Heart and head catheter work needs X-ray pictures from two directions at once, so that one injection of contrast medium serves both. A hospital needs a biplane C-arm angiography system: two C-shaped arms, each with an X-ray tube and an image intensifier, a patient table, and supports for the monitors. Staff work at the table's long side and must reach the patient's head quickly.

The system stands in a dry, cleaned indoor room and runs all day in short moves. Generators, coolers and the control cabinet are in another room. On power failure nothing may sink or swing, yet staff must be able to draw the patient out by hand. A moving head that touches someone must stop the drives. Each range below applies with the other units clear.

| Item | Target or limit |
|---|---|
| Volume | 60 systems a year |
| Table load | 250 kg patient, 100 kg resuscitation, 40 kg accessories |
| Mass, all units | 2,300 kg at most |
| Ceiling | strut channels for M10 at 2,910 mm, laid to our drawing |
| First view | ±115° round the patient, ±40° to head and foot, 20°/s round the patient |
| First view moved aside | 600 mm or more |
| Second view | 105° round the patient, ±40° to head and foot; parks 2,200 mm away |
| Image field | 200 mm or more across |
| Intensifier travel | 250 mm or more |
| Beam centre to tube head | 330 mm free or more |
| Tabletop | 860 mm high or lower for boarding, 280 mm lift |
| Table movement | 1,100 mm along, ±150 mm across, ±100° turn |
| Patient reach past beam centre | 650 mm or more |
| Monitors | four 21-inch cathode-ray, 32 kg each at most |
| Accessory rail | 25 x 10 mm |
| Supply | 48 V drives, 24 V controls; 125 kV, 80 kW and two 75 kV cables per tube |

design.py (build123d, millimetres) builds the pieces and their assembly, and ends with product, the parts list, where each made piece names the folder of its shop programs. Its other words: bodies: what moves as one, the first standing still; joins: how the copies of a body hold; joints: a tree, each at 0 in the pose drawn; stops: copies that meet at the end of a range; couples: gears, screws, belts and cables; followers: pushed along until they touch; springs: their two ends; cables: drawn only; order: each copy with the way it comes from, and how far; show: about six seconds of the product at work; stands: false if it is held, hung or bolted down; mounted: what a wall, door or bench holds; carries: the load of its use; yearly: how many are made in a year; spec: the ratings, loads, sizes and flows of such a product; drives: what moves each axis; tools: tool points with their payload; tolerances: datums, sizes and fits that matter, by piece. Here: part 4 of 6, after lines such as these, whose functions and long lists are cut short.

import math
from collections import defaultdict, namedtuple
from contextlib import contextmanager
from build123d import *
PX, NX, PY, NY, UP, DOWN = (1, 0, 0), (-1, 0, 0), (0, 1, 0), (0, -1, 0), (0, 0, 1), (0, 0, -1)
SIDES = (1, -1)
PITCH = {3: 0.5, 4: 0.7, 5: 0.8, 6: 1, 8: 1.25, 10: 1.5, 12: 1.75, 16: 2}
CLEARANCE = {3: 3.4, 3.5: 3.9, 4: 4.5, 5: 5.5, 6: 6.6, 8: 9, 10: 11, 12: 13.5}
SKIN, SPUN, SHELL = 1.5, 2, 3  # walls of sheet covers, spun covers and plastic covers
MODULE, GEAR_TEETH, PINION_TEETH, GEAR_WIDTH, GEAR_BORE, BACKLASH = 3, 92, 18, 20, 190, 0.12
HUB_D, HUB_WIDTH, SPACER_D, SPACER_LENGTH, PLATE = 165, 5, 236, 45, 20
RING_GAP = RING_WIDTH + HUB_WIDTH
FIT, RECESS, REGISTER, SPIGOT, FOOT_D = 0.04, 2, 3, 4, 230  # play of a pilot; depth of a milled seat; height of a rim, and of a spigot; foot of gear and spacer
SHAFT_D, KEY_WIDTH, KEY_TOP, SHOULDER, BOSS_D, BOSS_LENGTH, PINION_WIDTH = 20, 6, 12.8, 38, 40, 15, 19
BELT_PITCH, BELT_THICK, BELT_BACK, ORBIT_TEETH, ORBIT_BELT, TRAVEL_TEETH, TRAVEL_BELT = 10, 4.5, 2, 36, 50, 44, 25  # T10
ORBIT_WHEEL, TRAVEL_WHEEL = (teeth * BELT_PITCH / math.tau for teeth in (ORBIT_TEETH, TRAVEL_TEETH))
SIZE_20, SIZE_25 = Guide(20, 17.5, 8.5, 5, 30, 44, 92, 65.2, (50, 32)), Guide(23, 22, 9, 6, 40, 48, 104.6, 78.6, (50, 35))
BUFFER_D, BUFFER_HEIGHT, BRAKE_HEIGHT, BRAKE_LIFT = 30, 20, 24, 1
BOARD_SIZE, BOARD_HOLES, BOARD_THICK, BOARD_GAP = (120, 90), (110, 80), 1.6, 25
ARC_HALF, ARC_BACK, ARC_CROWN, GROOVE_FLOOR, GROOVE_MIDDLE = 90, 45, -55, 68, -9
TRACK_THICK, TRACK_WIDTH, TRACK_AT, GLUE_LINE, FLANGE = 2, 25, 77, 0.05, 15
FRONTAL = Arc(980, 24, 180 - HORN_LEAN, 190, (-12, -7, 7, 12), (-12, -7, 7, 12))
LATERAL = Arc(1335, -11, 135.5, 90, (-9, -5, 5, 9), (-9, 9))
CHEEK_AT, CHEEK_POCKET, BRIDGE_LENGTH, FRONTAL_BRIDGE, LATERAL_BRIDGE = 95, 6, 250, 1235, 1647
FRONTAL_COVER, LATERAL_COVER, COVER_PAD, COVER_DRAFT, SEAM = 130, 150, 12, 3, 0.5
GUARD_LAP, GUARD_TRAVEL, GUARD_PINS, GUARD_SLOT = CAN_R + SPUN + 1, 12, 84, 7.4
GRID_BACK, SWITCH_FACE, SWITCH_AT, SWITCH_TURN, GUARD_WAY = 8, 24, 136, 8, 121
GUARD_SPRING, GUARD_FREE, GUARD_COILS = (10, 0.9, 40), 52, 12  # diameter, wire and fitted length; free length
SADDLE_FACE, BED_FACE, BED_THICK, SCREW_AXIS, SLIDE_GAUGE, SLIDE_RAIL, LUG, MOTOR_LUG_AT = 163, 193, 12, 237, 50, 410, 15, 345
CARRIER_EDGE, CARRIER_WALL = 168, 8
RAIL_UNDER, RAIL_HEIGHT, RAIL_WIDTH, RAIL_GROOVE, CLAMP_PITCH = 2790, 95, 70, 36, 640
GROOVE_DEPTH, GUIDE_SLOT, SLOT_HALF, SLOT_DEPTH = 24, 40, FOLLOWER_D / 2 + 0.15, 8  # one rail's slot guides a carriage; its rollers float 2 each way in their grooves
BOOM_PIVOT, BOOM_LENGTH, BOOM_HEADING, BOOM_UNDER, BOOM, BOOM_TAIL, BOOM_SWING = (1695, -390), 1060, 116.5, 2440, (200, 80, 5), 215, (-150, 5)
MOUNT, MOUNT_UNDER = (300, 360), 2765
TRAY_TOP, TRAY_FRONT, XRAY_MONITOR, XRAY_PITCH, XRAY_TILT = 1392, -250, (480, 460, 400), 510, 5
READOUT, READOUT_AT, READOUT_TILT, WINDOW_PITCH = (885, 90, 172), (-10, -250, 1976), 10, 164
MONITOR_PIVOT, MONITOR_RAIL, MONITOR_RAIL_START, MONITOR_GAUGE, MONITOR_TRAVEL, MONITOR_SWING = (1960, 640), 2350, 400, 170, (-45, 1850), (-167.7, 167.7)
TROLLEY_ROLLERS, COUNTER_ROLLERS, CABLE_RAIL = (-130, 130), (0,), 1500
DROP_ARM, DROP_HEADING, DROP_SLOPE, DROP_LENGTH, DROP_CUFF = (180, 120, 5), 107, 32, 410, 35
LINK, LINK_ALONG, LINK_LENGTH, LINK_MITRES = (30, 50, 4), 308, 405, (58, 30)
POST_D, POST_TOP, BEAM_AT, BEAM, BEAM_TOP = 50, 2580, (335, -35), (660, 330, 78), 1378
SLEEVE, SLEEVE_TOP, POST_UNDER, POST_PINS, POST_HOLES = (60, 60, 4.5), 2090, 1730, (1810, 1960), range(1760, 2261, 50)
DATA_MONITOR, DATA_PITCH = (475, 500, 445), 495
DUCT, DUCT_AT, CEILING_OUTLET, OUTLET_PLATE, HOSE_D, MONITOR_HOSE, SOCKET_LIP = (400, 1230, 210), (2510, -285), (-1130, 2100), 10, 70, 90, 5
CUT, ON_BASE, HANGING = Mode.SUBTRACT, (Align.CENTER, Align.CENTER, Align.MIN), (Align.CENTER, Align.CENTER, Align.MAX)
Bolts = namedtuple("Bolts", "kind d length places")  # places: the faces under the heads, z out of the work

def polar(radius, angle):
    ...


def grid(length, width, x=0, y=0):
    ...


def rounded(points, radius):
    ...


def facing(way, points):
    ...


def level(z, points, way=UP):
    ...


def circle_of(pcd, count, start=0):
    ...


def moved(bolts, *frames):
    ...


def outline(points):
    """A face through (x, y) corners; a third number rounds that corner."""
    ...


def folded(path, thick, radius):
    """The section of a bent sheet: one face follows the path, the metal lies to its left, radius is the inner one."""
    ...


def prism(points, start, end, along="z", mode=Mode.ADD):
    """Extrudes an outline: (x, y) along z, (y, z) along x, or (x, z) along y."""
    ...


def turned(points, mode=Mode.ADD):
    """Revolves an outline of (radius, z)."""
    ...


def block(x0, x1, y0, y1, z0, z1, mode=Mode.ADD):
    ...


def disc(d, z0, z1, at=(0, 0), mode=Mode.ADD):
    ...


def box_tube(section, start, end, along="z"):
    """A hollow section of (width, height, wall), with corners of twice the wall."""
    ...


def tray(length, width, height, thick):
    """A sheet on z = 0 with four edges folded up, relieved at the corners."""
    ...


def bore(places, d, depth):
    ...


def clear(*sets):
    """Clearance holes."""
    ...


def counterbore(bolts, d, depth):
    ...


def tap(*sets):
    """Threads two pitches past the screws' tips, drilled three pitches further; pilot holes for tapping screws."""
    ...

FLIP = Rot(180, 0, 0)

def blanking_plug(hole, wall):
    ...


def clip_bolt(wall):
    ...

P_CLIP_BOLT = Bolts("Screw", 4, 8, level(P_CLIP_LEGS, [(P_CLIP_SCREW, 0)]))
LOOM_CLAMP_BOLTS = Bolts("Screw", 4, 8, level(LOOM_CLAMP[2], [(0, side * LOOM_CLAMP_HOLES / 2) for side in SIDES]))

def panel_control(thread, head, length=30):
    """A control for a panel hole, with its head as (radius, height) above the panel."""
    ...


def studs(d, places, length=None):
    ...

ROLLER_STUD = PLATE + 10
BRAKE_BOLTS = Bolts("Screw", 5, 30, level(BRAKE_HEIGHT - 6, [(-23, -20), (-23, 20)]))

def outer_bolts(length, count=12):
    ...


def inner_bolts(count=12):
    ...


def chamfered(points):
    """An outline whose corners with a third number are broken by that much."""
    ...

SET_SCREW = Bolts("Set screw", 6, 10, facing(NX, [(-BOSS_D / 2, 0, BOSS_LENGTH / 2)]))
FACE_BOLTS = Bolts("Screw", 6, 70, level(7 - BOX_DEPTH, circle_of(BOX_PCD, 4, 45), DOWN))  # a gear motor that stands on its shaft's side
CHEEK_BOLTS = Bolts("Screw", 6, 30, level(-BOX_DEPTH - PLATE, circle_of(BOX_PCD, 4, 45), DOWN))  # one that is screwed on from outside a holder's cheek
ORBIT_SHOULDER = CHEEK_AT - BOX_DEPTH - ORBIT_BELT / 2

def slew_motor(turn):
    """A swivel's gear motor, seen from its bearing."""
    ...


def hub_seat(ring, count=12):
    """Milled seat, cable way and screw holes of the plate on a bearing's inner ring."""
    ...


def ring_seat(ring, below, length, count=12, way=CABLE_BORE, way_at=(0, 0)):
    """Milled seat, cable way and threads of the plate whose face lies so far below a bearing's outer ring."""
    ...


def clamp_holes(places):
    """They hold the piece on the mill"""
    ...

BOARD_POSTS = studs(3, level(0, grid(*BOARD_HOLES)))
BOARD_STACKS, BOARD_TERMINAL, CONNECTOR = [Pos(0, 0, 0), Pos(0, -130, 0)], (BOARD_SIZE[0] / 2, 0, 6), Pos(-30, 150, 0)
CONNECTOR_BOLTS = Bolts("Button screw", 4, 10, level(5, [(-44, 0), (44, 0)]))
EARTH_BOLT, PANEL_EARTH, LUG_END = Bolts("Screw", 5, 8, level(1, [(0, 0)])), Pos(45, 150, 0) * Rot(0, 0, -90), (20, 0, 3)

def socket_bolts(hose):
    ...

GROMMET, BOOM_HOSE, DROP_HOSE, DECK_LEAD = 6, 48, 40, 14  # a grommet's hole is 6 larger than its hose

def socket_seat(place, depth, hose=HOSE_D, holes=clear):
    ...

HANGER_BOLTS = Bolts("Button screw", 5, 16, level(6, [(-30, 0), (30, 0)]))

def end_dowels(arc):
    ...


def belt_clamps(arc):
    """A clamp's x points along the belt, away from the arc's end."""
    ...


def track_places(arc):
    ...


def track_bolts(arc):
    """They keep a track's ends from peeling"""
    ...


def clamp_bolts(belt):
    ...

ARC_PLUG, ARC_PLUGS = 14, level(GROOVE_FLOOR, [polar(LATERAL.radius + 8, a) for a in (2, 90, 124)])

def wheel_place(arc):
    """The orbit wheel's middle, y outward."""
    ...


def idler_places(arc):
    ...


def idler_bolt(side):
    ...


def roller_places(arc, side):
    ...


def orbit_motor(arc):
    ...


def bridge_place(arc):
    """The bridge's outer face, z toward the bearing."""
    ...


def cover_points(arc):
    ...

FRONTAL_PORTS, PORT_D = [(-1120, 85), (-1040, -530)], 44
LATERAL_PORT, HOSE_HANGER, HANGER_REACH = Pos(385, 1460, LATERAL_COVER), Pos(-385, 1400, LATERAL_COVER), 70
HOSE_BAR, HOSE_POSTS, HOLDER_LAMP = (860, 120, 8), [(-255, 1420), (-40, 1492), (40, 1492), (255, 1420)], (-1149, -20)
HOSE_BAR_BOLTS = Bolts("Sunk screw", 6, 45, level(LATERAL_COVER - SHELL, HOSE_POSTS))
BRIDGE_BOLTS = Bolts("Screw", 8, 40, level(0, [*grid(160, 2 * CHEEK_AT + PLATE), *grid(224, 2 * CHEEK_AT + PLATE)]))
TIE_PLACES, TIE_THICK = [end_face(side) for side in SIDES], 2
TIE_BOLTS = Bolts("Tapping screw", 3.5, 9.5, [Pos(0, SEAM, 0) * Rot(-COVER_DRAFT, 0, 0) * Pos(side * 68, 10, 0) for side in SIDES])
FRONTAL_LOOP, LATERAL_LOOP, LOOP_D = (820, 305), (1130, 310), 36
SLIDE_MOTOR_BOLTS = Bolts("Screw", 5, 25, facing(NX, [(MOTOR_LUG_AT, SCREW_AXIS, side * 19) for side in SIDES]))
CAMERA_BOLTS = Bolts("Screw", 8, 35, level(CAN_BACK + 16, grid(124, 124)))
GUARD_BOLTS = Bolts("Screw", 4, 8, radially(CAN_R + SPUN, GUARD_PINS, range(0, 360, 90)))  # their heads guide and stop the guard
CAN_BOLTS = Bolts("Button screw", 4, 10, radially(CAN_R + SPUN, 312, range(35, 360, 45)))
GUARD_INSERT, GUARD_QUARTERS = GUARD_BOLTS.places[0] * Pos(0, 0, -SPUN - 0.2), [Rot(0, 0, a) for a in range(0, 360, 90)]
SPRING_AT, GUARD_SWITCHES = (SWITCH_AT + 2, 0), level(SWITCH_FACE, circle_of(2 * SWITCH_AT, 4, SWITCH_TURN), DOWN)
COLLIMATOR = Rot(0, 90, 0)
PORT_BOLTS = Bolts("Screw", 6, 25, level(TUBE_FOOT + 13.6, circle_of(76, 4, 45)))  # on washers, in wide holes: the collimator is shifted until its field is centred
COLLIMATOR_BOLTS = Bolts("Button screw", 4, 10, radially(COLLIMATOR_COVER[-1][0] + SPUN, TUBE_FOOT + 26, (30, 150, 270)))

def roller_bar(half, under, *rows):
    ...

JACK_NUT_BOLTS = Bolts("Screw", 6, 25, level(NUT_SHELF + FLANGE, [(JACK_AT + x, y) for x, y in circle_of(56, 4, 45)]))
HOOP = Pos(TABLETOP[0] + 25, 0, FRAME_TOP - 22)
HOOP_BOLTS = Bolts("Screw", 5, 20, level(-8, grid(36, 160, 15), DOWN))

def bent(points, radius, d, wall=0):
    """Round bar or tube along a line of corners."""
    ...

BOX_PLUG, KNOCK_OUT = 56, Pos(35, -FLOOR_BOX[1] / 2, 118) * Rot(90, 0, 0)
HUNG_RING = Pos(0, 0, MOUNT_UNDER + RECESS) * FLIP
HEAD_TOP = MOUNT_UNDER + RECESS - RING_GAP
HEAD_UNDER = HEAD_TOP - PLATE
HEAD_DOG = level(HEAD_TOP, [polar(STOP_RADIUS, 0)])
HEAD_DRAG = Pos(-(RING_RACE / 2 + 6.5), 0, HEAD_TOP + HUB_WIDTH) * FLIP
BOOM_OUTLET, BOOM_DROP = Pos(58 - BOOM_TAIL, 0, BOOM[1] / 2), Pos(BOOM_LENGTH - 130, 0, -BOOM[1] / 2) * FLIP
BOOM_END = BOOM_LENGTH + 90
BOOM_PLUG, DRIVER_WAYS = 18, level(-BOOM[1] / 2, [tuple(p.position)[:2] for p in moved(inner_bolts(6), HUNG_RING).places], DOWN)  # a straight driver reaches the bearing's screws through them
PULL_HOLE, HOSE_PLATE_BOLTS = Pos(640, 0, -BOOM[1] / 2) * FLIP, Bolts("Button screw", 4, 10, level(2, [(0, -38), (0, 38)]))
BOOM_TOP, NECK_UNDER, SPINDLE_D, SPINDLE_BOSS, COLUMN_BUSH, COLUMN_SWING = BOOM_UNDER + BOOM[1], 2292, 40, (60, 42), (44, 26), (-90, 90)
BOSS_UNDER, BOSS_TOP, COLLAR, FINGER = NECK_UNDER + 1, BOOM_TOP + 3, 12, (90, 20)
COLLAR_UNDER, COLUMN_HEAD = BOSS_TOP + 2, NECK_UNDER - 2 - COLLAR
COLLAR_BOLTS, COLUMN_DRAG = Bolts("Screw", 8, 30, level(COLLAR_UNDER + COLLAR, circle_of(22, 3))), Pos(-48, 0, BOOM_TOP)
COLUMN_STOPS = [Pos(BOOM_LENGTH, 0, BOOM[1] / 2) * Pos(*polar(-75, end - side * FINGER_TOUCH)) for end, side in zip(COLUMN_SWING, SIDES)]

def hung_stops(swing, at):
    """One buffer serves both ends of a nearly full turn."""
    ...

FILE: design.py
def make_swivel_head():
    """The turning plate of both monitor supports."""
    with BuildPart() as head:
        prism([(-112, -108, 20), (90, -108, 40), (160, -25, 15), (160, 25, 15), (90, 108, 40), (-112, 108, 20)], HEAD_UNDER, HEAD_TOP)
        hub_seat(HUNG_RING, 6)
        tap(studs(8, HEAD_DOG, 8))
        clamp_holes(level(HEAD_TOP, grid(200, 120)))
        bore([HEAD_DRAG * Pos(0, 0, HUB_WIDTH + PLATE)], 10, PLATE)
    return head.part


def make_drag_screw():
    """Its nylon tip, on z = 0, rubs on a bearing's outer ring or on a rail"""
    with BuildPart() as screw:
        turned([(0, 0), (3.2, 0), (3.2, 3), (5, 4), (5, 25), (0, 25)])
        prism(circle_of(5.8, 6), 20, 25, mode=CUT)
    return screw.part


def make_boom_post():
    with BuildPart() as post:
        prism(folded([(60, 90), (-90, 90), (-90, -90), (60, -90)], 8, 12), BOOM_UNDER + BOOM[1], HEAD_UNDER)
    return post.part


def make_boom():
    with BuildPart() as boom:
        box_tube(BOOM, -BOOM_TAIL, BOOM_END, "x")
        bore([BOOM_OUTLET, BOOM_DROP], BOOM_HOSE + GROMMET, BOOM[2])
        bore(DRIVER_WAYS, BOOM_PLUG, BOOM[1])
        bore(level(BOOM[1] / 2, [(BOOM_LENGTH, 0)]), SPINDLE_BOSS[0], BOOM[1])
        bore([PULL_HOLE], 40, BOOM[2])
        tap(moved(socket_bolts(MONITOR_HOSE), BOOM_OUTLET), moved(HOSE_PLATE_BOLTS, PULL_HOLE), studs(8, COLUMN_STOPS, 8))
    return boom.part


def make_boom_plug():
    return blanking_plug(BOOM_PLUG, BOOM[2])


def make_hose_plate():
    """Closes the hole by which the leads are drawn through the boom."""
    with BuildPart() as plate:
        prism(rounded(grid(70, 100), 5), 0, 2)
        clear(HOSE_PLATE_BOLTS)
    return plate.part


def boss_section():
    R, r, seat, deep = SPINDLE_BOSS[0] / 2, SPINDLE_BOSS[1] / 2, COLUMN_BUSH[0] / 2, COLUMN_BUSH[1]
    return [(seat, BOSS_UNDER, 0.5), (R, BOSS_UNDER), (R, BOSS_TOP), (seat, BOSS_TOP, 0.5), (seat, BOSS_TOP - deep), (r, BOSS_TOP - deep - 1), (r, BOSS_UNDER + deep + 1), (seat, BOSS_UNDER + deep)]


def make_spindle_boss():
    """Welded through the boom's end; the monitors' column turns in its two bushes"""
    with BuildPart() as boss:
        turned(chamfered(boss_section()))
    return boss.part


def make_column_bush():
    r, R, length = SPINDLE_D / 2 + 0.03, COLUMN_BUSH[0] / 2 + 0.02, COLUMN_BUSH[1]
    with BuildPart() as bush:
        turned(chamfered([(r, 2 - length), (R, 2 - length, 0.5), (R, 0), (26.5, 0), (26.5, 2), (r, 2, 1)]))
    return bush.part


def make_column_spindle():
    """Ground bar 40 h9"""
    with BuildPart() as spindle:
        disc(SPINDLE_D, COLUMN_HEAD - 8, COLLAR_UNDER)
        tap(COLLAR_BOLTS)
    return spindle.part


def make_spindle_collar():
    """The column hangs on it; its finger meets the boom's buffers"""
    with BuildPart() as collar:
        disc(SPINDLE_BOSS[0], COLLAR_UNDER, COLLAR_UNDER + COLLAR)
        prism(rounded(grid(*FINGER, -FINGER[0] / 2), 3), COLLAR_UNDER, COLLAR_UNDER + COLLAR)
        clear(COLLAR_BOLTS)
        bore([COLUMN_DRAG * Pos(0, 0, 25)], 10, 25)
    return collar.part


def tube_end(section):
    with BuildPart() as cap:
        prism(rounded(grid(*section[:2]), 2 * section[2]), 0, 3, "x")
        bore(facing(PX, [(3, 0, 0)]), 7, 3)
    return cap.part


def make_boom_cap():
    return tube_end(BOOM)


# The X-ray monitors' tray; the origin lies under its column

COLUMN, COLUMN_FOOT, TRAY_BEAM = (120, 80, 5), 1900, (60, 30, 3)
STEM_THICK, STEM_FOOT, JUNCTION_UNDER = 25, 12, 2170
JUNCTION_BOLTS = Bolts("Button screw", 5, 16, facing(PX, [(COLUMN[0] / 2 + 10, 5, JUNCTION_UNDER + z) for z in (20, 90)]))
STEM_EARTH = Plane((0, COLUMN[1] / 2 - COLUMN[2], 1600), UP, PY).location
XRAY_PLACES = [Pos(side * XRAY_PITCH / 2, TRAY_FRONT, TRAY_TOP) for side in SIDES]
MONITOR_BOLTS = Bolts("Screw", 6, 16, level(-4, grid(110, 140, 0, 255), DOWN))
READOUT_PLACE = Pos(*READOUT_AT) * Rot(90 - READOUT_TILT, 0, 0)
WINDOWS = [(25 + k * WINDOW_PITCH, y) for k in range(-2, 3) for y in ((42, 8, -26) if k == 2 else (30, -14))]
WINDOW, TEXT_LINE, TEXT_AT = (70, 26), (310, 18), (0, -56)
READOUT_BOLTS = Bolts("Tapping screw", 3.5, 9.5, [p for side in SIDES for p in facing((0, side, 0), [(x, side * READOUT[2] / 2, 14 - READOUT[1]) for x in (-300, 300)])])
READOUT_GLAND = Pos(120, TEXT_AT[1], -READOUT[1] - 2) * FLIP
LAMPS = facing(PY, [(side * 400, READOUT[2] / 2, -35) for side in SIDES])
TRAY_RAIL = ([(x, y, TRAY_TOP - 4 - 14) for x, y in ((-300, 120), (-535, 120), (-535, -320), (535, -320), (535, 120), (300, 120))], 70, 28, 2)


def make_monitor_column():
    with BuildPart() as column:
        box_tube(COLUMN, COLUMN_FOOT, COLUMN_HEAD)
        tap(JUNCTION_BOLTS)
    return column.part


def make_column_neck():
    with BuildPart() as neck:
        box_tube(COLUMN, NECK_UNDER, BOOM_UNDER)
    return neck.part


def make_column_head():
    with BuildPart() as head:
        prism(rounded(grid(*COLUMN[:2]), 2 * COLUMN[2]), COLUMN_HEAD, COLUMN_HEAD + COLLAR)
        disc(SPINDLE_D + 0.3, COLUMN_HEAD, COLUMN_HEAD + COLLAR, mode=CUT)
    return head.part


def make_junction_box():
    """The readout's lead leaves the hose here."""
    x = COLUMN[0] / 2
    with BuildPart() as box:
        prism([(x, JUNCTION_UNDER), (x + 85, JUNCTION_UNDER, 6), (x + 85, 2310, 20), (x + 16, 2335, 6), (x + 16, COLUMN_HEAD), (x, COLUMN_HEAD)], -20, 30, "y")
        clear(JUNCTION_BOLTS)
        counterbore(JUNCTION_BOLTS, 11, 80)
    return box.part


def make_tray_stem():
    """Passes between the two monitors."""
    with BuildPart() as stem:
        prism(grid(STEM_THICK, COLUMN[1] - 2 * COLUMN[2]), TRAY_TOP + STEM_FOOT, COLUMN_FOOT + 80)
        tap(moved(EARTH_BOLT, STEM_EARTH))
    return stem.part


def make_stem_foot():
    """Spreads the stem's moment along the tray's beam"""
    with BuildPart() as foot:
        prism(rounded(grid(240, 90), 10), TRAY_TOP, TRAY_TOP + STEM_FOOT)
    return foot.part


def make_tray_beam():
    """Carries the monitors' weight to the stem"""
    with BuildPart() as beam:
        box_tube(TRAY_BEAM, -430, 430, "x")
    return beam.part


def make_monitor_tray():
    with BuildPart() as shelf:
        prism(folded([(170, TRAY_TOP - 40), (170, TRAY_TOP), (-170, TRAY_TOP), (-170, TRAY_TOP - 40)], 4, 6), -440, 440, "x")
        clear(moved(MONITOR_BOLTS, *XRAY_PLACES))
    return shelf.part


def make_tray_rail():
    return bent(*TRAY_RAIL)


def monitor_face(size, tilt):
    """The middle of a monitor's front, z toward the viewer."""
    return Pos(0, 0, 36 if tilt else 22) * Rot(90 - tilt, 0, 0) * Pos(0, size[2] / 2, 0)


def monitor_case(size, tilt, window):
    width, depth, height = size
    face = Plane(monitor_face(size, tilt))
    with BuildPart() as case:
        extrude(face * outline(rounded(grid(width, height), 12)), -140)
        loft([face.offset(-back) * outline(rounded(grid(width - less, height - less, 0, less / 8), 20)) for back, less in ((140, 24), (depth - 100, 30))])
        prism([(depth - 190, 0), (depth, 0), (depth, 330), (depth - 190, 60)], -width, width, "x", CUT)
        loft([face.offset(-back) * outline(rounded(grid(width - 130, height - less, 0, less / 2 - 30), 20)) for back, less in ((depth - 190, 110), (depth, 190))])
        block(-110, 110, 130, 350, 0, 110)
        loft([face.offset(-back) * outline(rounded(grid(window[0] - less, window[1] - less, 0, 10), 6)) for back, less in ((0, 0), (16, 0 if tilt else 28))], mode=CUT)
        with Locations(*[face.location * Pos(60 + k * 24, 13 - height / 2) for k in range(6)]):
            Cylinder(5, 6)
        tap(MONITOR_BOLTS)
    return case.part


def monitor_screen(size, tilt, picture):
    face = Plane(monitor_face(size, tilt))
    with BuildPart() as screen:
        loft([face.offset(-back) * outline(rounded(grid(picture[0] - less, picture[1] - less, 0, 10), 8)) for back, less in ((16, 0), (11, 60), (8, 200))], ruled=True)
    return screen.part


XRAY_BEZEL, XRAY_PICTURE, DATA_PICTURE = (470, 368), (385, 285), (385, 325)


def make_xray_monitor():
    return monitor_case(XRAY_MONITOR, XRAY_TILT, XRAY_BEZEL)


def make_xray_bezel():
    face = Plane(monitor_face(XRAY_MONITOR, XRAY_TILT))
    with BuildPart() as bezel:
        extrude(face.offset(-16) * outline(rounded(grid(*XRAY_BEZEL, 0, 10), 6)), 22)
        loft([face.offset(z) * outline(rounded(grid(XRAY_PICTURE[0] + more, XRAY_PICTURE[1] + more, 0, 10), 8)) for z, more in ((-16, 1), (6, 16))], mode=CUT)
    return bezel.part


def make_xray_screen():
    return monitor_screen(XRAY_MONITOR, XRAY_TILT, XRAY_PICTURE)


def make_data_monitor():
    return monitor_case(DATA_MONITOR, 0, (DATA_PICTURE[0] + 30, DATA_PICTURE[1] + 30))


def make_data_screen():
    return monitor_screen(DATA_MONITOR, 0, DATA_PICTURE)


def make_readout_front():
    """Lies on its face, as it is folded."""
    with BuildPart() as front:
        tray(READOUT[0], READOUT[2], READOUT[1], SKIN)
        for size, (x, y) in [(WINDOW, p) for p in WINDOWS] + [(TEXT_LINE, TEXT_AT)]:
            prism(grid(size[0] + 0.6, size[1] + 0.6, x, -y), 0, SKIN, mode=CUT)
        bore([FLIP * p for p in LAMPS], 22.3, SKIN)
        clear(moved(READOUT_BOLTS, FLIP))
    return front.part


def make_readout_back():
    y, z = READOUT[2] / 2 - SKIN, -READOUT[1] - 2
    with BuildPart() as back:
        prism(folded([(-y, z + 28), (-y, z), (y, z), (y, z + 28)], 2, 3), 4 - READOUT[0] / 2, READOUT[0] / 2 - 4, "x")
        bore([READOUT_GLAND], 16.2, 2)
        tap(READOUT_BOLTS)
    return back.part


def make_readout_arm():
    ends = [(READOUT_PLACE * Pos(0, y, -READOUT[1] - 2)).position for y in (76, -76)]
    with BuildPart() as arm:
        prism([(ends[0].Y, ends[0].Z), (ends[1].Y, ends[1].Z), (-COLUMN[1] / 2, COLUMN_FOOT + 10), (-COLUMN[1] / 2, ends[0].Z + 10)], -3, 3, "x")
    return arm.part


def display(size):
    with BuildPart() as unit:
        prism(grid(*size), -SKIN, 0.5)
        prism(grid(size[0] + 12, size[1] + 6), -16, -SKIN)
    return unit.part


def make_number_display():
    return display(WINDOW)


def make_text_display():
    return display(TEXT_LINE)


def make_radiation_lamp():
    return panel_control(22, [(19, 0), (19, 14, 8)])


DUCT_OUTLET = Pos(2434 - DUCT_AT[0], -147 - DUCT_AT[1], 0) * FLIP
DUCT_LID_AT, DUCT_LID = -164, (60, DUCT[1] - 20)
DUCT_LID_BOLTS = Bolts("Tapping screw", 3.5, 9.5, level(-SKIN, [(DUCT_LID_AT, k * (DUCT_LID[1] / 2 - 15)) for k in (-1, 0, 1)], DOWN))


def make_ceiling_duct():
    with BuildPart() as duct:
        tray(*DUCT, SKIN)
        socket_seat(DUCT_OUTLET, SKIN, MONITOR_HOSE)
        for side in SIDES:  # to the ceiling's angles
            bore(facing((side, 0, 0), [(side * DUCT[0] / 2, y, DUCT[2] - 15) for y in (-500, 500)]), CLEARANCE[6], SKIN)
            prism(rounded(grid(DUCT_LID[0] - 20, 500, DUCT_LID_AT, side * 290), 10), 0, SKIN, mode=CUT)
        tap(DUCT_LID_BOLTS)
    return duct.part


def make_duct_lid():
    with BuildPart() as lid:
        prism(rounded(grid(*DUCT_LID, DUCT_LID_AT), 3), -SKIN, 0)
        clear(DUCT_LID_BOLTS)
    return lid.part


def make_ceiling_outlet():
    with BuildPart() as plate:
        prism(rounded(grid(200, 200), 10), -OUTLET_PLATE, 0)
        socket_seat(Location(), OUTLET_PLATE, holes=tap)
        bore(level(0, grid(160, 160)), CLEARANCE[8], OUTLET_PLATE)
    return plate.part


# ---------------------------------------------------------------- data monitors' trolley; the origin lies under its pivot

DROP = Rot(0, 0, DROP_HEADING) * Pos(110, 0, HEAD_UNDER - 90) * Rot(0, DROP_SLOPE, 0)
DROP_OUTLET = Pos(DROP_LENGTH - 50, -40, -DROP_ARM[1] / 2) * FLIP
TROLLEY_DRAG = Pos(-MONITOR_GAUGE - 15, 0, RAIL_UNDER) * FLIP
TROLLEY_FOLLOWERS = level(MOUNT_UNDER + PLATE, [(-MONITOR_GAUGE - GUIDE_SLOT, side * 165) for side in SIDES])
DATA_PLACES = [Pos(BEAM_AT[0] + side * DATA_PITCH / 2, BEAM_AT[1] - 305, BEAM_TOP) for side in SIDES]
BEAM_PLACE = Pos(*BEAM_AT, BEAM_TOP) * FLIP
GRAB_RAIL = ([(BEAM_AT[0] + x, BEAM_AT[1] + y, BEAM_TOP - BEAM[2] - 14) for x, y in ((-60, 163), (-410, 163), (-410, -370), (410, -370), (410, 163), (60, 163))], 80, 28, 2)
LINK_PLACE = DROP * Pos(LINK_ALONG, -DROP_ARM[0] / 2, 0) * Rot(0, -DROP_SLOPE, 0) * Rot(0, 0, -90 - LINK_MITRES[0])
POST_PLACE = Pos(0, 0, -LINK_PLACE.position.Z) * LINK_PLACE * Pos(LINK_LENGTH, 0, 0) * Rot(0, 0, LINK_MITRES[1]) * Pos(POST_D / 2, 0, 0)


def make_trolley_plate():
    with BuildPart() as plate:
        prism(rounded(grid(2 * (MONITOR_GAUGE + GUIDE_SLOT + 12), 380), 10), MOUNT_UNDER, MOUNT_UNDER + PLATE)
        bore([TROLLEY_DRAG * FLIP], 10, RAIL_UNDER - MOUNT_UNDER)
        bore(TROLLEY_FOLLOWERS, 8, PLATE)
        ring_seat(HUNG_RING, -RECESS, 35, 6)
        clamp_holes(level(MOUNT_UNDER + PLATE, grid(250, 290)))
        tap(studs(8, hung_stops(MONITOR_SWING, DROP_HEADING), 8))
    return plate.part


def make_trolley_bar():
    """Its counter roller keeps the overhanging monitors from rocking the trolley"""
    return roller_bar(175, MOUNT_UNDER + PLATE, TROLLEY_ROLLERS, COUNTER_ROLLERS)


def make_yoke_cheek():
    """Two of them hold the drop arm, and leave the bearing's screws open from below."""
    shape = [(-90, 0), (-90, -110), (-65, -110), (160, -230), (230, -230), (230, -115), (85, 0)]
    with BuildPart() as cheek:
        prism([(x, HEAD_UNDER + z) for x, z in shape], DROP_ARM[0] / 2, DROP_ARM[0] / 2 + 8, "y")
    return cheek.part


def make_yoke_back():
    with BuildPart() as back:
        block(-90, -82, -DROP_ARM[0] / 2, DROP_ARM[0] / 2, HEAD_UNDER - 110, HEAD_UNDER)
    return back.part


def make_drop_arm():
    with BuildPart() as arm:
        box_tube(DROP_ARM, 0, DROP_LENGTH, "x")
        bore([DROP_OUTLET], DROP_HOSE + GROMMET, DROP_ARM[2])
    return arm.part


def make_drop_arm_cap():
    return tube_end(DROP_ARM)


def make_cross_link():
    start, end = (LINK[0] * math.tan(math.radians(a)) for a in LINK_MITRES)
    with BuildPart() as link:
        box_tube(LINK, -50, LINK_LENGTH + 50, "x")
        prism([(start, -LINK[0]), (LINK_LENGTH + end, -LINK[0]), (LINK_LENGTH - end, LINK[0]), (-start, LINK[0])], -LINK[1], LINK[1], mode=Mode.INTERSECT)
    return link.part


POST_BOLTS = Bolts("Screw", 8, 75, facing(NX, [(-SLEEVE[0] / 2, 0, z) for z in POST_PINS]))


def make_monitor_post():
    """Its row of holes sets the monitors' height, in steps of 50."""
    with BuildPart() as post:
        box_tube((POST_D, POST_D, 5), POST_UNDER, POST_TOP)
        bore(facing(NX, [(-POST_D / 2, 0, z) for z in POST_HOLES]), CLEARANCE[8], POST_D)
        tap(moved(KNUCKLE_BOLT, KNUCKLE))
    return post.part


def make_post_sleeve():
    with BuildPart() as sleeve:
        box_tube(SLEEVE, BEAM_TOP, SLEEVE_TOP)
        clear(POST_BOLTS)
        tap(moved(EARTH_BOLT, POST_EARTH))
    return sleeve.part


KNUCKLE, POST_EARTH = Plane((POST_D / 2, 0, 2365), PY, PX).location, Plane((0, SLEEVE[1] / 2, 1600), UP, PY).location
KNUCKLE_BOLT = Bolts("Button screw", 5, 16, level(10, [(0, -30), (0, 30)]))


def make_knuckle_cover():
    with BuildPart() as cover:
        turned([(0, 0), (45, 0), (45, 34), (77, 34), (77, 0), (80, 0), (80, 40, 5), (0, 44)])
        clear(KNUCKLE_BOLT)
        counterbore(KNUCKLE_BOLT, 11, 40)
    return cover.part


def make_monitor_beam():
    """Lies on its top, as it is folded."""
    with BuildPart() as beam:
        tray(*BEAM, 4)
        clear(moved(MONITOR_BOLTS, *[BEAM_PLACE.inverse() * p for p in DATA_PLACES]))
    return beam.part


def make_beam_rib():
    """Two of them stand under the post's walls"""
    y, top, under = BEAM[1] / 2 - 4, BEAM_TOP - 4, BEAM_TOP - 64
    with BuildPart() as rib:
        prism([(-y, under), (y, under), (y, top - 10), (y - 10, top), (10 - y, top), (-y, top - 10)], -4, 4, "x")
    return rib.part


def make_grab_rail():
    return bent(*GRAB_RAIL)

# ---------------------------------------------------------------- what is made, and what is bought

WHITE, GREY, DARK, TAUPE = "#eeece2 paint", "#c4c2b4 paint", "#24221c paint", "#8a7d5c paint"
STEEL, SHEET, ALLOY, BENT_ALLOY, SPUN_ALLOY, PROFILE, STAINLESS = ("mild steel S235", "steel DC01", "aluminium 6061-T6", "aluminium 5052-H32", "aluminium 3003-H14",
                                                                   "aluminium 6063-T6", "stainless steel 304")
MADE = [
    (STEEL, "zinc steel", "Swivel hub, Ceiling block, Intensifier saddle, Spindle collar"),
    (SHEET, "zinc steel", "Saddle shim"),
    (STEEL, DARK, "Stand floor plate, Stand foot, Base skirt, Column shoe, Foot rib, Foot lid, Column side, Column cable side, Column plate, Column shelf, Hose boss, Table floor plate, Pedestal base, Mast, Lid post, Board stand"),
    (STEEL, GREY, "Lift side, Lift near side, Lift web, Lift stop"),
    ("structural steel S355", GREY, "Nut shelf"),
    (STEEL, WHITE, "Holder bridge, Carriage plate, Carriage bar, Guide arm, Brake strip, Frame bar, Frame plate, Top saddle, Saddle web, Mount plate, Swivel head, Boom post, "
                   "Boom, Boom cap, Monitor column, Tray stem, Monitor tray, Tray rail, Readout arm, Ceiling outlet, Trolley plate, Trolley bar, Yoke cheek, Yoke back, Drop arm, Drop arm cap, Cross link, "
                   "Monitor post, Post sleeve, Tray beam, Beam rib, Spindle boss, Column neck, Column head, Stem foot"),
    (STEEL, "#a9c4de paint", "Grab rail"),
    ("structural steel S355", WHITE, "Float track, Lift deck, Cross plate, Frame end, Mount leg, Monitor beam, Column spindle"),
    ("alloy steel 42CrMo4", "blackened steel", "Ring gear, Pinion"),
    ("spring steel", "blackened steel", "Frontal track, Lateral track"),  # the strip comes hardened and blued
    ("spring steel", "steel", "Frontal outer race, Lateral outer race"),
    (SHEET, WHITE, "Column near cover, Column far cover, Column back, Carriage pan, Carriage hose pan, Mount cover, Ceiling duct, Duct lid, Hose plate, Readout front, Readout back, Long module lid, Short module lid"),
    (SHEET, GREY, "Pedestal near cover, Pedestal far cover, Connector panel, Cable box"),
    (SHEET, TAUPE, "Box shell, Box plinth, Box lid, Box back, Box partition"),
    (STAINLESS, "stainless steel", "Accessory rail, End rail, Rail spacer, Foot handle, Head hoop, Hoop plate, Footswitch tray, Footswitch hoop"),
    (PROFILE, WHITE, "Frontal C, Lateral arc, Tube bracket"),
    (PROFILE, "aluminium", "Arc rail, Monitor rail, Cable rail, Rail clamp"),
    (ALLOY, "aluminium", "Swivel spacer, Gear guard, Slide bed, Nut lug, Motor lug, Tube saddle, Tube cap, Rail cap, Hose bar"),
    (ALLOY, WHITE, "Carrier flange, Bracket flange, Tube plate, Frontal carrier side, Frontal carrier hose side, Lateral carrier side, Lateral carrier hose side"),
    (BENT_ALLOY, WHITE, "Frontal carrier nose, Frontal carrier tail, Lateral carrier nose, Lateral carrier tail, Lateral carrier hatch, Bracket cover, Foot sheet, Arm board, Hood wall, Hood side, Hood top, Cover tie"),
    (SPUN_ALLOY, WHITE, "Intensifier can, Guard ring, Hood dome, Collimator cover, Lateral tube cup, Anode cup, Cathode cup"),
    ("aluminium A356", "aluminium", "Frontal cheek, Lateral cheek"),
    ("ABS", WHITE, "Frontal near cover, Frontal far cover, Lateral near cover, Lateral far cover, Column cap"),
    ("ABS", GREY, "Pedestal lid"),
    ("PA12", WHITE, "Tube duct, Hose socket, Hose hanger, Monitor hose socket, Table module, Stand module, Collimator module, Knuckle cover"),
    ("PA12", "grey plastic", "Switch block"),
    (STAINLESS, "steel", "Guard spring"),
    ("acetal (POM)", "black plastic", "Swivel grip"),
    ("FR4", "green plastic", "Servo board"),
    (STEEL, "zinc steel", "Drum foot, Drum tube, Drum flange, Drum end, Loom driver"),
    (BENT_ALLOY, "aluminium", "Loom tray"),
    ("structural steel S355", WHITE, "Deck rib"),
    ("spring steel", "steel", "Frontal face race"),
    (SHEET, WHITE, "Switch flag"),
]


def threads(places, d, start, end, male=False, pitch=None):
    return [{"male": male, "d": d, "pitch": pitch or PITCH[d], "from": list((p * Pos(0, 0, -start)).position), "to": list((p * Pos(0, 0, -end)).position)} for p in places]


def tapped(bolts, grip):
    return threads(bolts.places, bolts.d, grip, bolts.length + 2 * PITCH[bolts.d])


def bought(name, finish, grams, holes=(), material="steel"):
    return {"bought": name, "finish": finish, "material": material, "grams": grams, "threads": list(holes)}


HERE = [Location()]
PANEL_THREAD = {d: threads(HERE, d, 0, length, True, 1) for d, length in ((8, 14), (16, 9), (22, 9))}
BEARING = "bolted crossed roller bearing 115 x 240 x 28, sealed, static 135 kN"
GUIDE, LIFT_GUIDE = "profile rail and carriage 20, long, 21.2 kN", "profile rail and carriage 25, long, 32.7 kN, static 49.4 kN"
SWIVEL_GEAR = "DC servo gear motor 48 V 100 W, 350:1, 80 N m, with 48 V spring brake and absolute encoder"
ROTATION_GEAR = "DC servo gear motor 48 V 300 W, 140:1, 113 N m, with 48 V spring brake and absolute encoder"
BELT_GEAR = "DC servo gear motor 48 V 250 W, 54:1, 38 N m, with 48 V spring brake and absolute encoder"
WIDE_BELT, NARROW_BELT = (f"open-ended toothed belt T10 x {width}, polyurethane with steel cords" for width in (ORBIT_BELT, TRAVEL_BELT))
SLIDE_DRIVE = "ball screw 16 x 5 and nut on a DC servo motor 48 V 150 W, 1.2 N m, with 48 V spring brake and absolute encoder"
LIFT_DRIVE = "ball screw jack 25 x 5, 8 kN, with safety nut, DC servo motor 48 V 400 W, 48 V spring brake and absolute encoder"
BRAKE = "electromagnetic rail brake 400 N with floating pole shoe, applied by 24 V 12 W, lifted by its springs"
GUARD_SWITCH = "plunger switch M8, break contact 24 V 1 A, opens after 1, travel 14"
LOCK = "solenoid locking bolt, hardened pin 8, stroke 12, 9 kN across, spring-applied, released by 24 V 15 W"
XRAY_CRT, DATA_CRT = "monochrome CRT monitor 21 inch, 230 V 120 W", "colour CRT monitor 21 inch, 230 V 150 W"
TUBE = "rotating-anode X-ray tube assembly 125 kV 80 kW, oil-cooled, with thermal switch"
OLIVE, IVORY, SILVER = "#77745c rubber", "#eeece2 plastic", "#b9b9b4 plastic"
BOUGHT = {
    "Bearing outer ring": bought(BEARING, "ground steel", 3971),
    "Bearing inner ring": bought(BEARING, "ground steel", 2829, threads(inner_bolts().places, 8, PLATE + HUB_WIDTH, PLATE + RING_GAP)),
    "Slide rail": bought(GUIDE, "ground steel", 905), "Float rail": bought(GUIDE, "ground steel", 3730), "Cross rail": bought(GUIDE, "ground steel", 985),
    "Guide block": bought(GUIDE, "ground steel", 390, threads(level(SIZE_20.height, grid(*SIZE_20.holes)), 5, 0, 10)),
    "Lift rail": bought(LIFT_GUIDE, "ground steel", 1730), "Lift block": bought(LIFT_GUIDE, "ground steel", 690, threads(level(SIZE_25.height, grid(*SIZE_25.holes)), 6, 0, 10)),
    "Track roller": bought("combined track roller 52.5 with stud M16 and eccentric bush, sealed, 5.2 kN", "ground steel", 410, threads(HERE, 16, PLATE - 1, ROLLER_STUD, True)),
    "Roller nut": bought("thin flanged lock nut M16", "zinc steel", 22, threads(HERE, 16, 0, -8)),
    "Cam follower": bought("cam follower 19 with stud M8, sealed", "ground steel", 29, threads(HERE, 8, 0, 16, True)),
    "Buffer": bought("stop buffer 30 x 20, rubber on a flanged steel pin with stud M8", "black rubber", 50, threads(HERE, 8, 0, 8, True), "rubber"),
    "Magnet brake": bought(BRAKE, "zinc steel", 1000), "Brake shoe": bought(BRAKE, "ground steel", 75),
    "Read head": bought("absolute magnetic read head, 24 V 1 W, gap up to 5", "black plastic", 30, material="PA6"),
    **{piece: bought("magnetic scale 10 x 1.5, self-adhesive", "steel", grams) for piece, grams in (("Float scale", 80), ("Cross scale", 25))},
    "Swivel sensor": bought("two-channel inductive sensor M12, 24 V 0.5 W", "stainless steel", 50, threads(HERE, 12, 0, PLATE + 10, True)),
    "Swivel motor": bought(SWIVEL_GEAR, "#35506e paint", 6200), "Swivel shaft": bought(SWIVEL_GEAR, "ground steel", 430),
    "Rotation motor": bought(ROTATION_GEAR, "#35506e paint", 6800), "Rotation shaft": bought(ROTATION_GEAR, "ground steel", 430),
    "Orbit motor": bought(BELT_GEAR, "#35506e paint", 6500, tapped(CHEEK_BOLTS, PLATE)), "Orbit shaft": bought(BELT_GEAR, "ground steel", 380),
    "Travel motor": bought(BELT_GEAR, "#35506e paint", 6500), "Travel shaft": bought(BELT_GEAR, "ground steel", 430),
    "Orbit wheel": bought("toothed pulley T10, 36 teeth, 50 wide, bore 20 with keyway", "aluminium", 1250, threads(SET_SCREW.places, 6, 0, 10), "aluminium"),
    "Travel wheel": bought("toothed pulley T10, 44 teeth, 25 wide, bore 20 with keyway", "aluminium", 980, threads(SET_SCREW.places, 6, 0, 10), "aluminium"),
    "Frontal belt": bought(WIDE_BELT, OLIVE, 570, material="TPU"), "Lateral belt": bought(WIDE_BELT, OLIVE, 780, material="TPU"), "Travel belt": bought(NARROW_BELT, OLIVE, 460, material="TPU"),
    "Frontal belt loop": bought(WIDE_BELT, OLIVE, 40, material="TPU"), "Lateral belt loop": bought(WIDE_BELT, OLIVE, 40, material="TPU"), "Travel belt loop": bought(NARROW_BELT, OLIVE, 25, material="TPU"),
    "Orbit idler": bought("flanged idler roller 60 x 54 on sealed bearings, axle 20 x 190 tapped M8", "aluminium", 900, tapped(idler_bolt(1), PLATE) + tapped(idler_bolt(-1), PLATE)),
    "Travel idler": bought("flanged idler roller 80 x 29 on sealed bearings, with stud M12", "aluminium", 560, threads(HERE, 12, 0, 18, True)),
    "Belt clamp": bought("belt end clamp T10 x 50 with tensioning screw", "aluminium", 200, material="aluminium"),
    "Travel belt clamp": bought("belt end clamp T10 x 25 with tensioning screw", "aluminium", 65, material="aluminium"),
    "Slide motor": bought(SLIDE_DRIVE, "#35506e paint", 1300, tapped(SLIDE_MOTOR_BOLTS, LUG)),
    "Slide screw": bought(SLIDE_DRIVE, "ground steel", 600), "Slide nut": bought(SLIDE_DRIVE, "ground steel", 240),
    "Lift jack": bought(LIFT_DRIVE, "#35506e paint", 9000), "Lift screw": bought(LIFT_DRIVE, "ground steel", 1900),
    "Lift nut": bought(LIFT_DRIVE, "ground steel", 700, threads(JACK_NUT_BOLTS.places, 6, FLANGE, FLANGE + 14)),
    "Frontal tube": bought(TUBE, "#d8d5c8 paint", 30000, tapped(moved(PORT_BOLTS, COLLIMATOR), 13.6), "aluminium"),
    "Lateral tube": bought(TUBE, "#d8d5c8 paint", 30000, tapped(moved(PORT_BOLTS, COLLIMATOR), 13.6), "aluminium"),
    "Collimator": bought("X-ray collimator with lead iris and wedge filters, 24 V 30 W", DARK, 12000, tapped(COLLIMATOR_BOLTS, 2.2), "aluminium"),
    "Intensifier tube": bought("X-ray image intensifier 23 cm in its shield, with 30 kV supply, 24 V 15 W", "aluminium", 22000, tapped(CAMERA_BOLTS, 18) + tapped(CAN_BOLTS, 2.1), "aluminium"),
    "Scatter grid": bought("scatter grid 260 in its frame, carbon faced", "#33351f plastic", 700, material="carbon fibre"),
    "Camera": bought("video camera with light distributor, lens and iris, 24 V 20 W", "black paint", 4000, material="aluminium"),
    "Guard switch": bought(GUARD_SWITCH, "stainless steel", 10, PANEL_THREAD[8]), "Switch plunger": bought(GUARD_SWITCH, "stainless steel", 2),
    "Contact pad": bought("ring-shaped safety contact pad 128 x 8, break contact 24 V 1 A, self-adhesive", "#eeece2 rubber", 30, material="foam"),
    "Pilot lamp": bought("LED pilot lamp M8, 24 V 0.3 W", "#35d6a0 plastic", 4, PANEL_THREAD[8], "PC"),
    "Swivel lock": bought(LOCK, "zinc steel", 780), "Lock pin": bought(LOCK, "ground steel", 70),
    "Earth lug": bought("ring terminal M5 for 4 mm2, with serrated face", "zinc steel", 2, material="copper"),
    **{piece: bought(f"nylon ratchet hose clip {d + 12}", IVORY, 9, material="PA6") for piece, d in (("Hose clip", HOSE_D), ("Monitor hose clip", MONITOR_HOSE))},
    **{place + " grommet": bought(f"EPDM grommet, bore {d}, for a wall of {wall}", "#d8d5c8 rubber", 8, material="rubber") for place, d, wall in (
        ("Port", PORT_D, SHELL), ("Sheet", LOOP_D, SHELL), ("Carrier", LOOP_D, CARRIER_WALL), ("Boom", BOOM_HOSE, BOOM[2]), ("Drop", DROP_HOSE, DROP_ARM[2]), ("Deck", DECK_LEAD, 8))},
    **{place + " plug": bought(f"snap-in hole plug {d}", finish, grams, material="PA6") for place, d, finish, grams in (
        ("Arc", ARC_PLUG, "black plastic", 1), ("Boom", BOOM_PLUG, IVORY, 1), ("Box", BOX_PLUG, "#8a7d5c plastic", 6))},
    "Nut": {"bought": "ISO4032 M5"}, "Lock nut": {"bought": "ISO7040 M8"}, "Dowel": {"bought": "ISO2338 6x20"}, "Insert": {"bought": "INSERT M4x8"},
    "Port washer": bought("large washer ISO 7093 M6", "zinc steel", 3),
    "Column bush": bought("flanged composite bush 40 x 44 x 26, flange 53", "bronze", 60),
    "Hose bar spacer": bought("aluminium spacer 16 x 6.6 x 24", "aluminium", 11, material="aluminium"),
    "Cable clip": bought("stand-off cable clip 5, with insert M4", "black plastic", 3, threads(HERE, 4, 0, -10), "PA6"),
    "P-clip": bought("P-clip DIN 3016, 12 mm, band 9 wide, rubber-lined steel, M4", "zinc steel", 5),
    "Loom clamp": bought("saddle cable clamp 35 mm, 20 wide, rubber-lined steel, two holes for M4", "zinc steel", 40),
    "Accessory socket": bought("keyed panel socket M16 with cap, 6 poles, 24 V 2 A", "#5a5440 plastic", 12, PANEL_THREAD[16], "PA6"),
    "Junction box": bought("junction box with terminals, 24 V 4 A", IVORY, 260, material="ABS"),
    "Cable gland": bought("cable gland M16 for cables to 8 mm", "grey plastic", 6, PANEL_THREAD[16], "PA6"),
    "Footswitch socket": bought("keyed panel socket M16 with plug, 6 poles, 24 V 2 A", "grey plastic", 20, PANEL_THREAD[16], "PA6"),
    "Supply connector": bought("keyed supply connector and terminal block, 48 V 40 A, with earth terminal and a 15 A fuse for each lead", "grey plastic", 160, material="PA6"),
    "Position switch": bought("inductive position switch unit 24 V 2 A in a housing, range 15", WHITE, 1200, material="aluminium"),
    "Tabletop": bought("carbon fibre sandwich tabletop 2095 x 480 x 61, skins 3, solid at its screws, 390 kg", "#1f1d17 plastic", 13000, tapped(moved(HOOP_BOLTS, HOOP), 8), "carbon fibre"),
    "Mattress": bought("covered foam mattress 1840 x 470 x 40", "#fbfbf6 fabric", 2500, material="foam"),
    "Pillow": bought("pillow 500 x 500", "#fbfbf6 fabric", 900, material="foam"),
    "Slide key": bought("panel push button 16 mm, 24 V 1 A", "#a39a78 plastic", 12, PANEL_THREAD[16], "PA6"),
    "Joystick": bought("joystick with enabling switch, 24 V, panel hole 22", SILVER, 180, PANEL_THREAD[22], "PA6"),
    "Small joystick": bought("miniature joystick, 24 V, panel hole 16", SILVER, 35, PANEL_THREAD[16], "PA6"),
    "Mushroom grip": bought("mushroom grip with brake release switch, 24 V 2 A, panel hole 22", SILVER, 220, PANEL_THREAD[22], "PA6"),
    "Stop button": bought("emergency stop button 22 mm, two break contacts 24 V 3 A", "#d21f1b plastic", 45, PANEL_THREAD[22], "PA6"),
    "Keypad": bought("membrane keypad 200 x 80, self-adhesive", "#7d8377 plastic", 35, material="PET"),
    "Pedal": bought("pedal switch 24 V 2 A, IP68", "#1f1d17 plastic", 260, material="PA6"),
    "Thumb screw": bought("knurled thumb screw DIN 464 M6 x 16", "stainless steel", 28, threads(HERE, 6, 0, -16, True)),
    "Drag screw": bought("set screw M10 x 25 with nylon tip", "blackened steel", 11, threads(HERE, 10, -4, -25, True)),
    "Gas outlet": bought("medical gas outlet with face plate", "stainless steel", 450), "Power outlet": bought("fourfold hospital socket plate 125 V 20 A", "stainless steel", 350),
    "Xray monitor": bought(XRAY_CRT, IVORY, 29000, tapped(MONITOR_BOLTS, 4), "ABS"), "Xray bezel": bought(XRAY_CRT, "#3f4029 plastic", 600, material="ABS"),
    "Xray screen": bought(XRAY_CRT, "#3c443a plastic", 1500, material="glass"),
    "Data monitor": bought(DATA_CRT, "#dfdcd8 plastic", 30000, tapped(MONITOR_BOLTS, 4), "ABS"), "Data screen": bought(DATA_CRT, "#14120a plastic", 1700, material="glass"),
    "Number display": bought("LED number display module, 24 V 1 W", "#b3170f plastic", 40, material="PC"), "Text display": bought("LED text display module, 24 V 4 W", "#7c130e plastic", 120, material="PC"),
    "Radiation lamp": bought("signal lamp 22 mm, 24 V 2 W", "#f2c21a plastic", 25, PANEL_THREAD[22], "PC"),
}


# ---------------------------------------------------------------- assembly, in its order

PLACES, BODIES, ORDER, FASTENERS = defaultdict(list), defaultdict(list, room=[]), [[]], {}
JOINS, JOINTS, COUPLES, DRIVES, STOPS, SPRINGS, FOLLOWERS, MOUNTED = ([] for _ in range(8))
STANDARDS = {"Screw": "ISO4762 M", "Button screw": "ISO7380 M", "Set screw": "ISO4026 M", "Sunk screw": "ISO10642 M", "Tapping screw": "TAPPING "}


class Link:
    """A frame on one of the bodies."""

    def __init__(self, body, frame):
        self.body, self.frame = body, frame

    def at(self, place=Location(), body=None):
        return Link(body or self.body, self.frame * place)

    def point(self, *xyz):
        return list((self.frame * Pos(*xyz)).position)

    def way(self, xyz):
        return list((self.frame * Pos(*xyz)).position - self.frame.position)

    def put(self, piece, way=UP, travel=60, places=HERE, together=False, then=None, in_place=None, **joins):
        """Fits a copy at each place, coming from way, and before that along then; together: in one step with the copy before."""
        names = []
        for place in places:
            PLACES[piece].append(self.frame * place)
            name, coming, steps = f"{piece}-{len(PLACES[piece])}", [round(v, 6) for v in self.at(place).way(way)], ORDER[-1]
            move = {"path": [[travel * v for v in coming], self.way(then)]} if then else {"in_place": in_place} if in_place else {"from": coming, "travel": travel}
            if together or names and steps[-1] == {**steps[-1], **move}:
                steps[-1]["put"].append(name)
            else:
                steps.append({"put": [name], **move})
            names.append(name)
            JOINS.extend([name, other, how] for how, others in joins.items() for other in others)
        BODIES[self.body] += names
        return names

    def screw(self, *sets, reach=2, then=None):
        names = []
        for kind, d, length, places in sets:
            piece = f"{kind} {d}x{length}".replace(".", "_")
            FASTENERS[piece] = {"bought": f"{STANDARDS[kind]}{d}x{length}"}
            names += self.put(piece, UP, length + reach, places, then=then)
        return names

    def standoffs(self, d, length, places):
        piece = f"Standoff {d}x{length}"
        FASTENERS[piece] = bought(f"male-female hexagon standoff M{d} x {length}", "brass", d * length // 12, threads(HERE, d, 0, 2 * d, True) + threads(HERE, d, -length, 2.4 * d - length), "brass")
        self.put(piece, UP, 2 * d + 2, places)

    @contextmanager
    def aside(self, name, way, travel):
        """What is fitted meanwhile is built on the bench, and then comes in as one."""
        ORDER.append([])
        yield
        steps = ORDER.pop()
        ORDER[-1] += [{"group": name, "steps": steps}, {"put": ["@" + name], "from": self.way(way), "travel": travel}]

    def joint(self, name, kind, moves, axis, span=None, **more):
        JOINTS.append({"name": name, "type": kind, "on": self.body, "moves": moves, "at": self.point(0, 0, 0), "axis": self.way(axis), **({"range": list(span)} if span else {}), **more})
        return JOINTS[-1]


def stops(joint, *pairs):
    STOPS.extend({"joint": joint["name"], "at": end, "between": list(pair)} for end, pair in zip(joint["range"], pairs))


def drive(joint, by, rated, speed):
    """The board's current limit sets the peak."""
    over = {"table lift": 1.2, "arm rotation": 1.6, "ceiling travel": 1.4}.get(joint, 1.9)
    DRIVES.append({"joint": joint, "by": by, "rated": rated, "peak": round(over * rated), "speed": speed, "brake": True})


def fit_bearing(outer, inner, length, count=12):
    ring = outer.put("Bearing outer ring")
    inner.put("Bearing inner ring", together=True)
    outer.screw(outer_bolts(length, count), reach=30)
    inner.put("Swivel hub")
    return ring


def fit_wheel(output, piece, seat):
    """A wheel on its key, held by a set screw."""
    wheel = output.at(seat).put(piece, DOWN if piece == "Orbit wheel" else UP, 70)
    output.at(seat).screw(SET_SCREW)
    return wheel


def fit_slew_motor(ring, joint, turn, kind, gear, sense, speed):
    link = ring.at(slew_motor(turn))
    tooth = (ring.frame.inverse() * PLACES["Ring gear"][-1] * Pos(1, 0, 0)).position
    phase = math.degrees(math.atan2(tooth.Y, tooth.X)) * GEAR_TEETH / PINION_TEETH + 180 / PINION_TEETH
    output = link.at(Rot(0, 0, turn + phase), joint + " output")
    with link.aside(joint + " drive", DOWN, 80):
        by = link.put(kind + " motor") + output.put(kind + " shaft", together=True)
        pinion = fit_wheel(output, "Pinion", Pos(0, 0, SHOULDER))
    link.screw(FACE_BOLTS)
    link.joint(output.body, "hinge", output.body, DOWN)
    COUPLES.append({"follows": output.body, "drive": joint, "ratio": sense * GEAR_TEETH / PINION_TEETH, "between": pinion + gear})
    drive(joint, by, {"Swivel": 390, "Rotation": 555}[kind], speed)


def fit_belt_motor(link, joint, kind, ratio, belt, rated, speed):
    """Both ends of the belt are clamped; it runs under an idler, over the wheel and under a second idler."""
    output, orbit = link.at(body=joint + " output"), kind == "Orbit"
    by = link.put(kind + " motor", UP if orbit else DOWN, 80) + output.put(kind + " shaft", together=True)
    link.screw(CHEEK_BOLTS if orbit else FACE_BOLTS)
    wheel = fit_wheel(output, kind + " wheel", Pos(0, 0, ORBIT_SHOULDER + ORBIT_BELT + BOSS_LENGTH) * FLIP if orbit else Pos(0, 0, SHOULDER))
    link.joint(output.body, "hinge", output.body, UP)
    COUPLES.append({"follows": output.body, "drive": joint, "ratio": ratio, "between": [*wheel, belt]})
    drive(joint, by, rated, speed)


def fit_rollers(link, places):
    rollers = link.put("Track roller", UP, ROLLER_STUD + 5, places)
    link.put("Roller nut", UP, 12, [p * Pos(0, 0, -PLATE) * FLIP for p in places])
    return rollers


def fit_clip(link, wall):
    link.put("Cable clip", UP, 20)
    link.screw(clip_bolt(wall))


def fit_p_clip(link, then=None):
    link.put("P-clip", UP, 40, then=then)
    link.screw(P_CLIP_BOLT, then=then)


def fit_loom_clamp(link, place, bolts=None, **way_in):
    link.at(place).put("Loom clamp", UP, 40)
    link.screw(bolts or moved(LOOM_CLAMP_BOLTS, place), **way_in)


def fit_earth(link, then=None):
    link.put("Earth lug", UP, 10, then=then)
    link.screw(EARTH_BOLT, then=then)
    return link


def fit_panel(panel, stacks=2, high=2):
    """Gives the connector and the boards."""
    boards = []
    for stack in BOARD_STACKS[:stacks]:
        for k in range(high):
            boards.append(panel.at(stack * Pos(0, 0, 8 + k * (BOARD_GAP + BOARD_THICK))))
            gap = BOARD_GAP if k else 8
            boards[-1].at(Pos(0, 0, -gap)).standoffs(3, gap, BOARD_POSTS.places)
            boards[-1].put("Servo board", UP, 20)
        boards[-1].screw(Bolts("Screw", 3, 6, level(BOARD_THICK, grid(*BOARD_HOLES))))
    panel.at(CONNECTOR).put("Supply connector")
    panel.at(CONNECTOR).screw(CONNECTOR_BOLTS)
    fit_earth(panel.at(PANEL_EARTH))
    return panel.at(CONNECTOR), boards


def fit_socket(link, place, wall=0, piece="Hose socket"):
    """A thin wall takes nuts behind it; the others are tapped."""
    bolts = {"Hose socket": socket_bolts(HOSE_D), "Monitor hose socket": socket_bolts(MONITOR_HOSE), "Hose hanger": HANGER_BOLTS}[piece]
    socket = link.at(place).put(piece, UP, 20)
    link.at(place).screw(bolts, reach=60)
    if piece != "Hose hanger":
        link.at(place).put(piece.replace("socket", "clip"), UP, 15, clamp=socket)
    if wall:
        link.at(place * Pos(0, 0, -6 - wall)).put("Nut", UP, 30, [p * FLIP for p in bolts.places])


def fit_controls(link, piece, places, wall, then=None):
    """Each goes through its panel and takes a nut behind it."""
    d = BOUGHT[piece]["threads"][0]["d"]
    FASTENERS[f"Panel nut {d}"] = bought(f"panel nut M{d} x 1", "brass", d // 3, threads(HERE, d, 0, 4, pitch=1), "brass")
    link.put(piece, UP, 40, places)
    link.put(f"Panel nut {d}", DOWN, 32, [p * Pos(0, 0, -wall) for p in places], then=then)


def fit_brakes(link, name, places):
    """Gives the first shoe, and the joints that free the brakes."""
    shoes, freed = [], {f"{name} brake {k + 1}": BRAKE_LIFT for k in range(len(places))}
    for joint, place in zip(freed, places):
        case = link.at(place).put("Magnet brake", UP, 30)
        shoes += link.at(place, joint).put("Brake shoe", together=True)
        link.at(place).screw(BRAKE_BOLTS)
        stops(link.at(place * Pos(-12, 0, 18)).joint(joint, "slide", joint, NX, (0, BRAKE_LIFT)), shoes[-1:] + case, shoes[-1:] + case)
    return shoes[:1], freed


def fit_orbit(name, arc, holder, arm, span, speed):
    """The arc between its two cheeks, with rollers, belt and drive; then all of it to the bridge."""
    title, joint = name.title(), name + " orbit"
    with holder.at(bridge_place(arc)).aside(joint, DOWN, 60):
        profile = arm.put("Frontal C" if arc is FRONTAL else "Lateral arc")
        outward = (*polar(1, (arc.start + arc.end) / 2), 0)
        arm.put(title + " track", outward, 60, track_places(arc), glue=profile)
        arm.screw(moved(track_bolts(arc), *track_places(arc)))
        for side in SIDES:
            if arc is FRONTAL:
                arm.at(Pos(0, 0, side * (GROOVE_FLOOR - TRACK_THICK / 2))).put("Frontal face race", (0, 0, side), 30, glue=profile)
            arm.at(Pos(0, 0, side * (ARC_HALF + GROOVE_FLOOR) / 2)).put(title + " outer race", (0, 0, side), 30, glue=profile)
        arm.put("Dowel", UP, 15, end_dowels(arc), press=profile)
        if arc is LATERAL:
            arm.put("Arc plug", UP, 35, ARC_PLUGS, snap=profile)
        for side in SIDES[::-1]:
            with holder.aside(f"{name} {'near' if side > 0 else 'far'} cheek", (0, 0, side), 220):
                holder.at(Pos(0, 0, side * (CHEEK_AT + PLATE / 2))).put(title + " cheek")
                fit_rollers(holder, roller_places(arc, side))
                if side < 0:
                    ratio = (arc.radius + ARC_BACK + BELT_THICK - BELT_BACK / 2) / ORBIT_WHEEL
                    fit_belt_motor(holder.at(orbit_motor(arc)), joint, "Orbit", ratio, title + " belt-1", round(36 * ratio, -1), speed)
                    holder.put("Orbit idler", UP, 2 * CHEEK_AT, idler_places(arc))
                    holder.screw(moved(idler_bolt(side), *idler_places(arc)))
            if side < 0:
                belt = arm.put(title + " belt", in_place="wound")
                holder.at(wheel_place(arc)).put(title + " belt loop", together=True)
                arm.put("Belt clamp", UP, 20, belt_clamps(arc), clamp=belt)
                arm.screw(moved(clamp_bolts(ORBIT_BELT), *belt_clamps(arc)))
        holder.screw(moved(idler_bolt(1), *idler_places(arc)))
    holder.at(bridge_place(arc)).screw(BRIDGE_BOLTS)
    holder.joint(joint, "hinge", arm.body, UP, span, after=ALONE)


def fit_holder_covers(name, arc, holder, half):
    for side, which in zip(SIDES, ("near", "far")):
        gap = half - SHELL - CHEEK_AT - PLATE
        holder.standoffs(4, gap, level(side * (CHEEK_AT + PLATE), cover_points(arc), (0, 0, side)))
        turn = Location() if side > 0 else FLIP if arc is FRONTAL else Rot(0, 180, 0)
        shell = holder.at(turn)
        if arc is LATERAL and side < 0:
            shell.put("Hose bar spacer", UP, 20, level(CHEEK_AT + PLATE, HOSE_POSTS))
            shell.put("Hose bar")
            shell.screw(HOSE_BAR_BOLTS)
        with shell.aside(f"{name} {which} cover", UP, half + 30):
            cover = shell.at(Pos(0, 0, SEAM)).put(f"{name.title()} {which} cover")
            if arc is FRONTAL and side < 0:
                holder.put("Port grommet", UP, 10, level(-half, FRONTAL_PORTS, DOWN), snap=cover)
            if arc is FRONTAL and side > 0:
                fit_controls(holder, "Pilot lamp", level(half, [HOLDER_LAMP]), SHELL)
            if arc is LATERAL and side < 0:
                holder.put("Cover tie", DOWN, 20, TIE_PLACES, glue=cover)
        holder.screw(Bolts("Button screw", 4, 10, level(side * half, cover_points(arc), (0, 0, side))))
    if arc is LATERAL:
        fit_socket(shell, LATERAL_PORT)
        fit_socket(shell, HOSE_HANGER, piece="Hose hanger")
        holder.screw(moved(TIE_BOLTS, *TIE_PLACES))


def fit_guard(name, head, can):
    """Four springs hold it out with 32 N; 1 of its 12 of travel opens the stop chain, and the slide stands within 7."""
    guard = head.at(body=name + " guard")
    plungers, tips = [head.at(place, f"{name} guard switch {k + 1}") for k, place in enumerate(GUARD_SWITCHES)], []
    for quarter, plunger in zip(map(head.at, GUARD_QUARTERS), plungers):
        switch = plunger.at(body=head.body)
        with head.aside(plunger.body, DOWN, 90):
            seat = quarter.put("Switch block", glue=can)
            quarter.at(GUARD_INSERT).put("Insert", UP, 12, press=seat)
            switch.put("Guard switch", UP, 40)
            tips += plunger.put("Switch plunger", together=True)
            switch.at(Pos(0, 0, -4)).put("Panel nut 8", DOWN, 32)
        spring, = quarter.at(Pos(*SPRING_AT, GRID_BACK)).put("Guard spring", DOWN, 40)
        SPRINGS.append({"copy": spring, "from": [head.body, quarter.point(*SPRING_AT, GRID_BACK + GUARD_SPRING[2])], "to": [guard.body, quarter.point(*SPRING_AT, GRID_BACK)]})
    with guard.aside(guard.body, DOWN, 100):
        ring = guard.at(Pos(0, 0, SPUN)).put("Guard ring")
        face = guard.put("Scatter grid", UP, 100, glue=ring)
    pin = head.screw(GUARD_BOLTS)[:1]
    stops(head.at(Pos(0, 0, GUARD_PINS)).joint(guard.body, "slide", guard.body, UP, (0, GUARD_TRAVEL)), ring + pin, ring + pin)
    for plunger, tip in zip(plungers, tips):
        plunger.at(body=head.body).joint(plunger.body, "slide", plunger.body, DOWN, (0, GUARD_TRAVEL + 2))
        FOLLOWERS.append({"joint": plunger.body, "between": [tip, *face], "toward": -1})
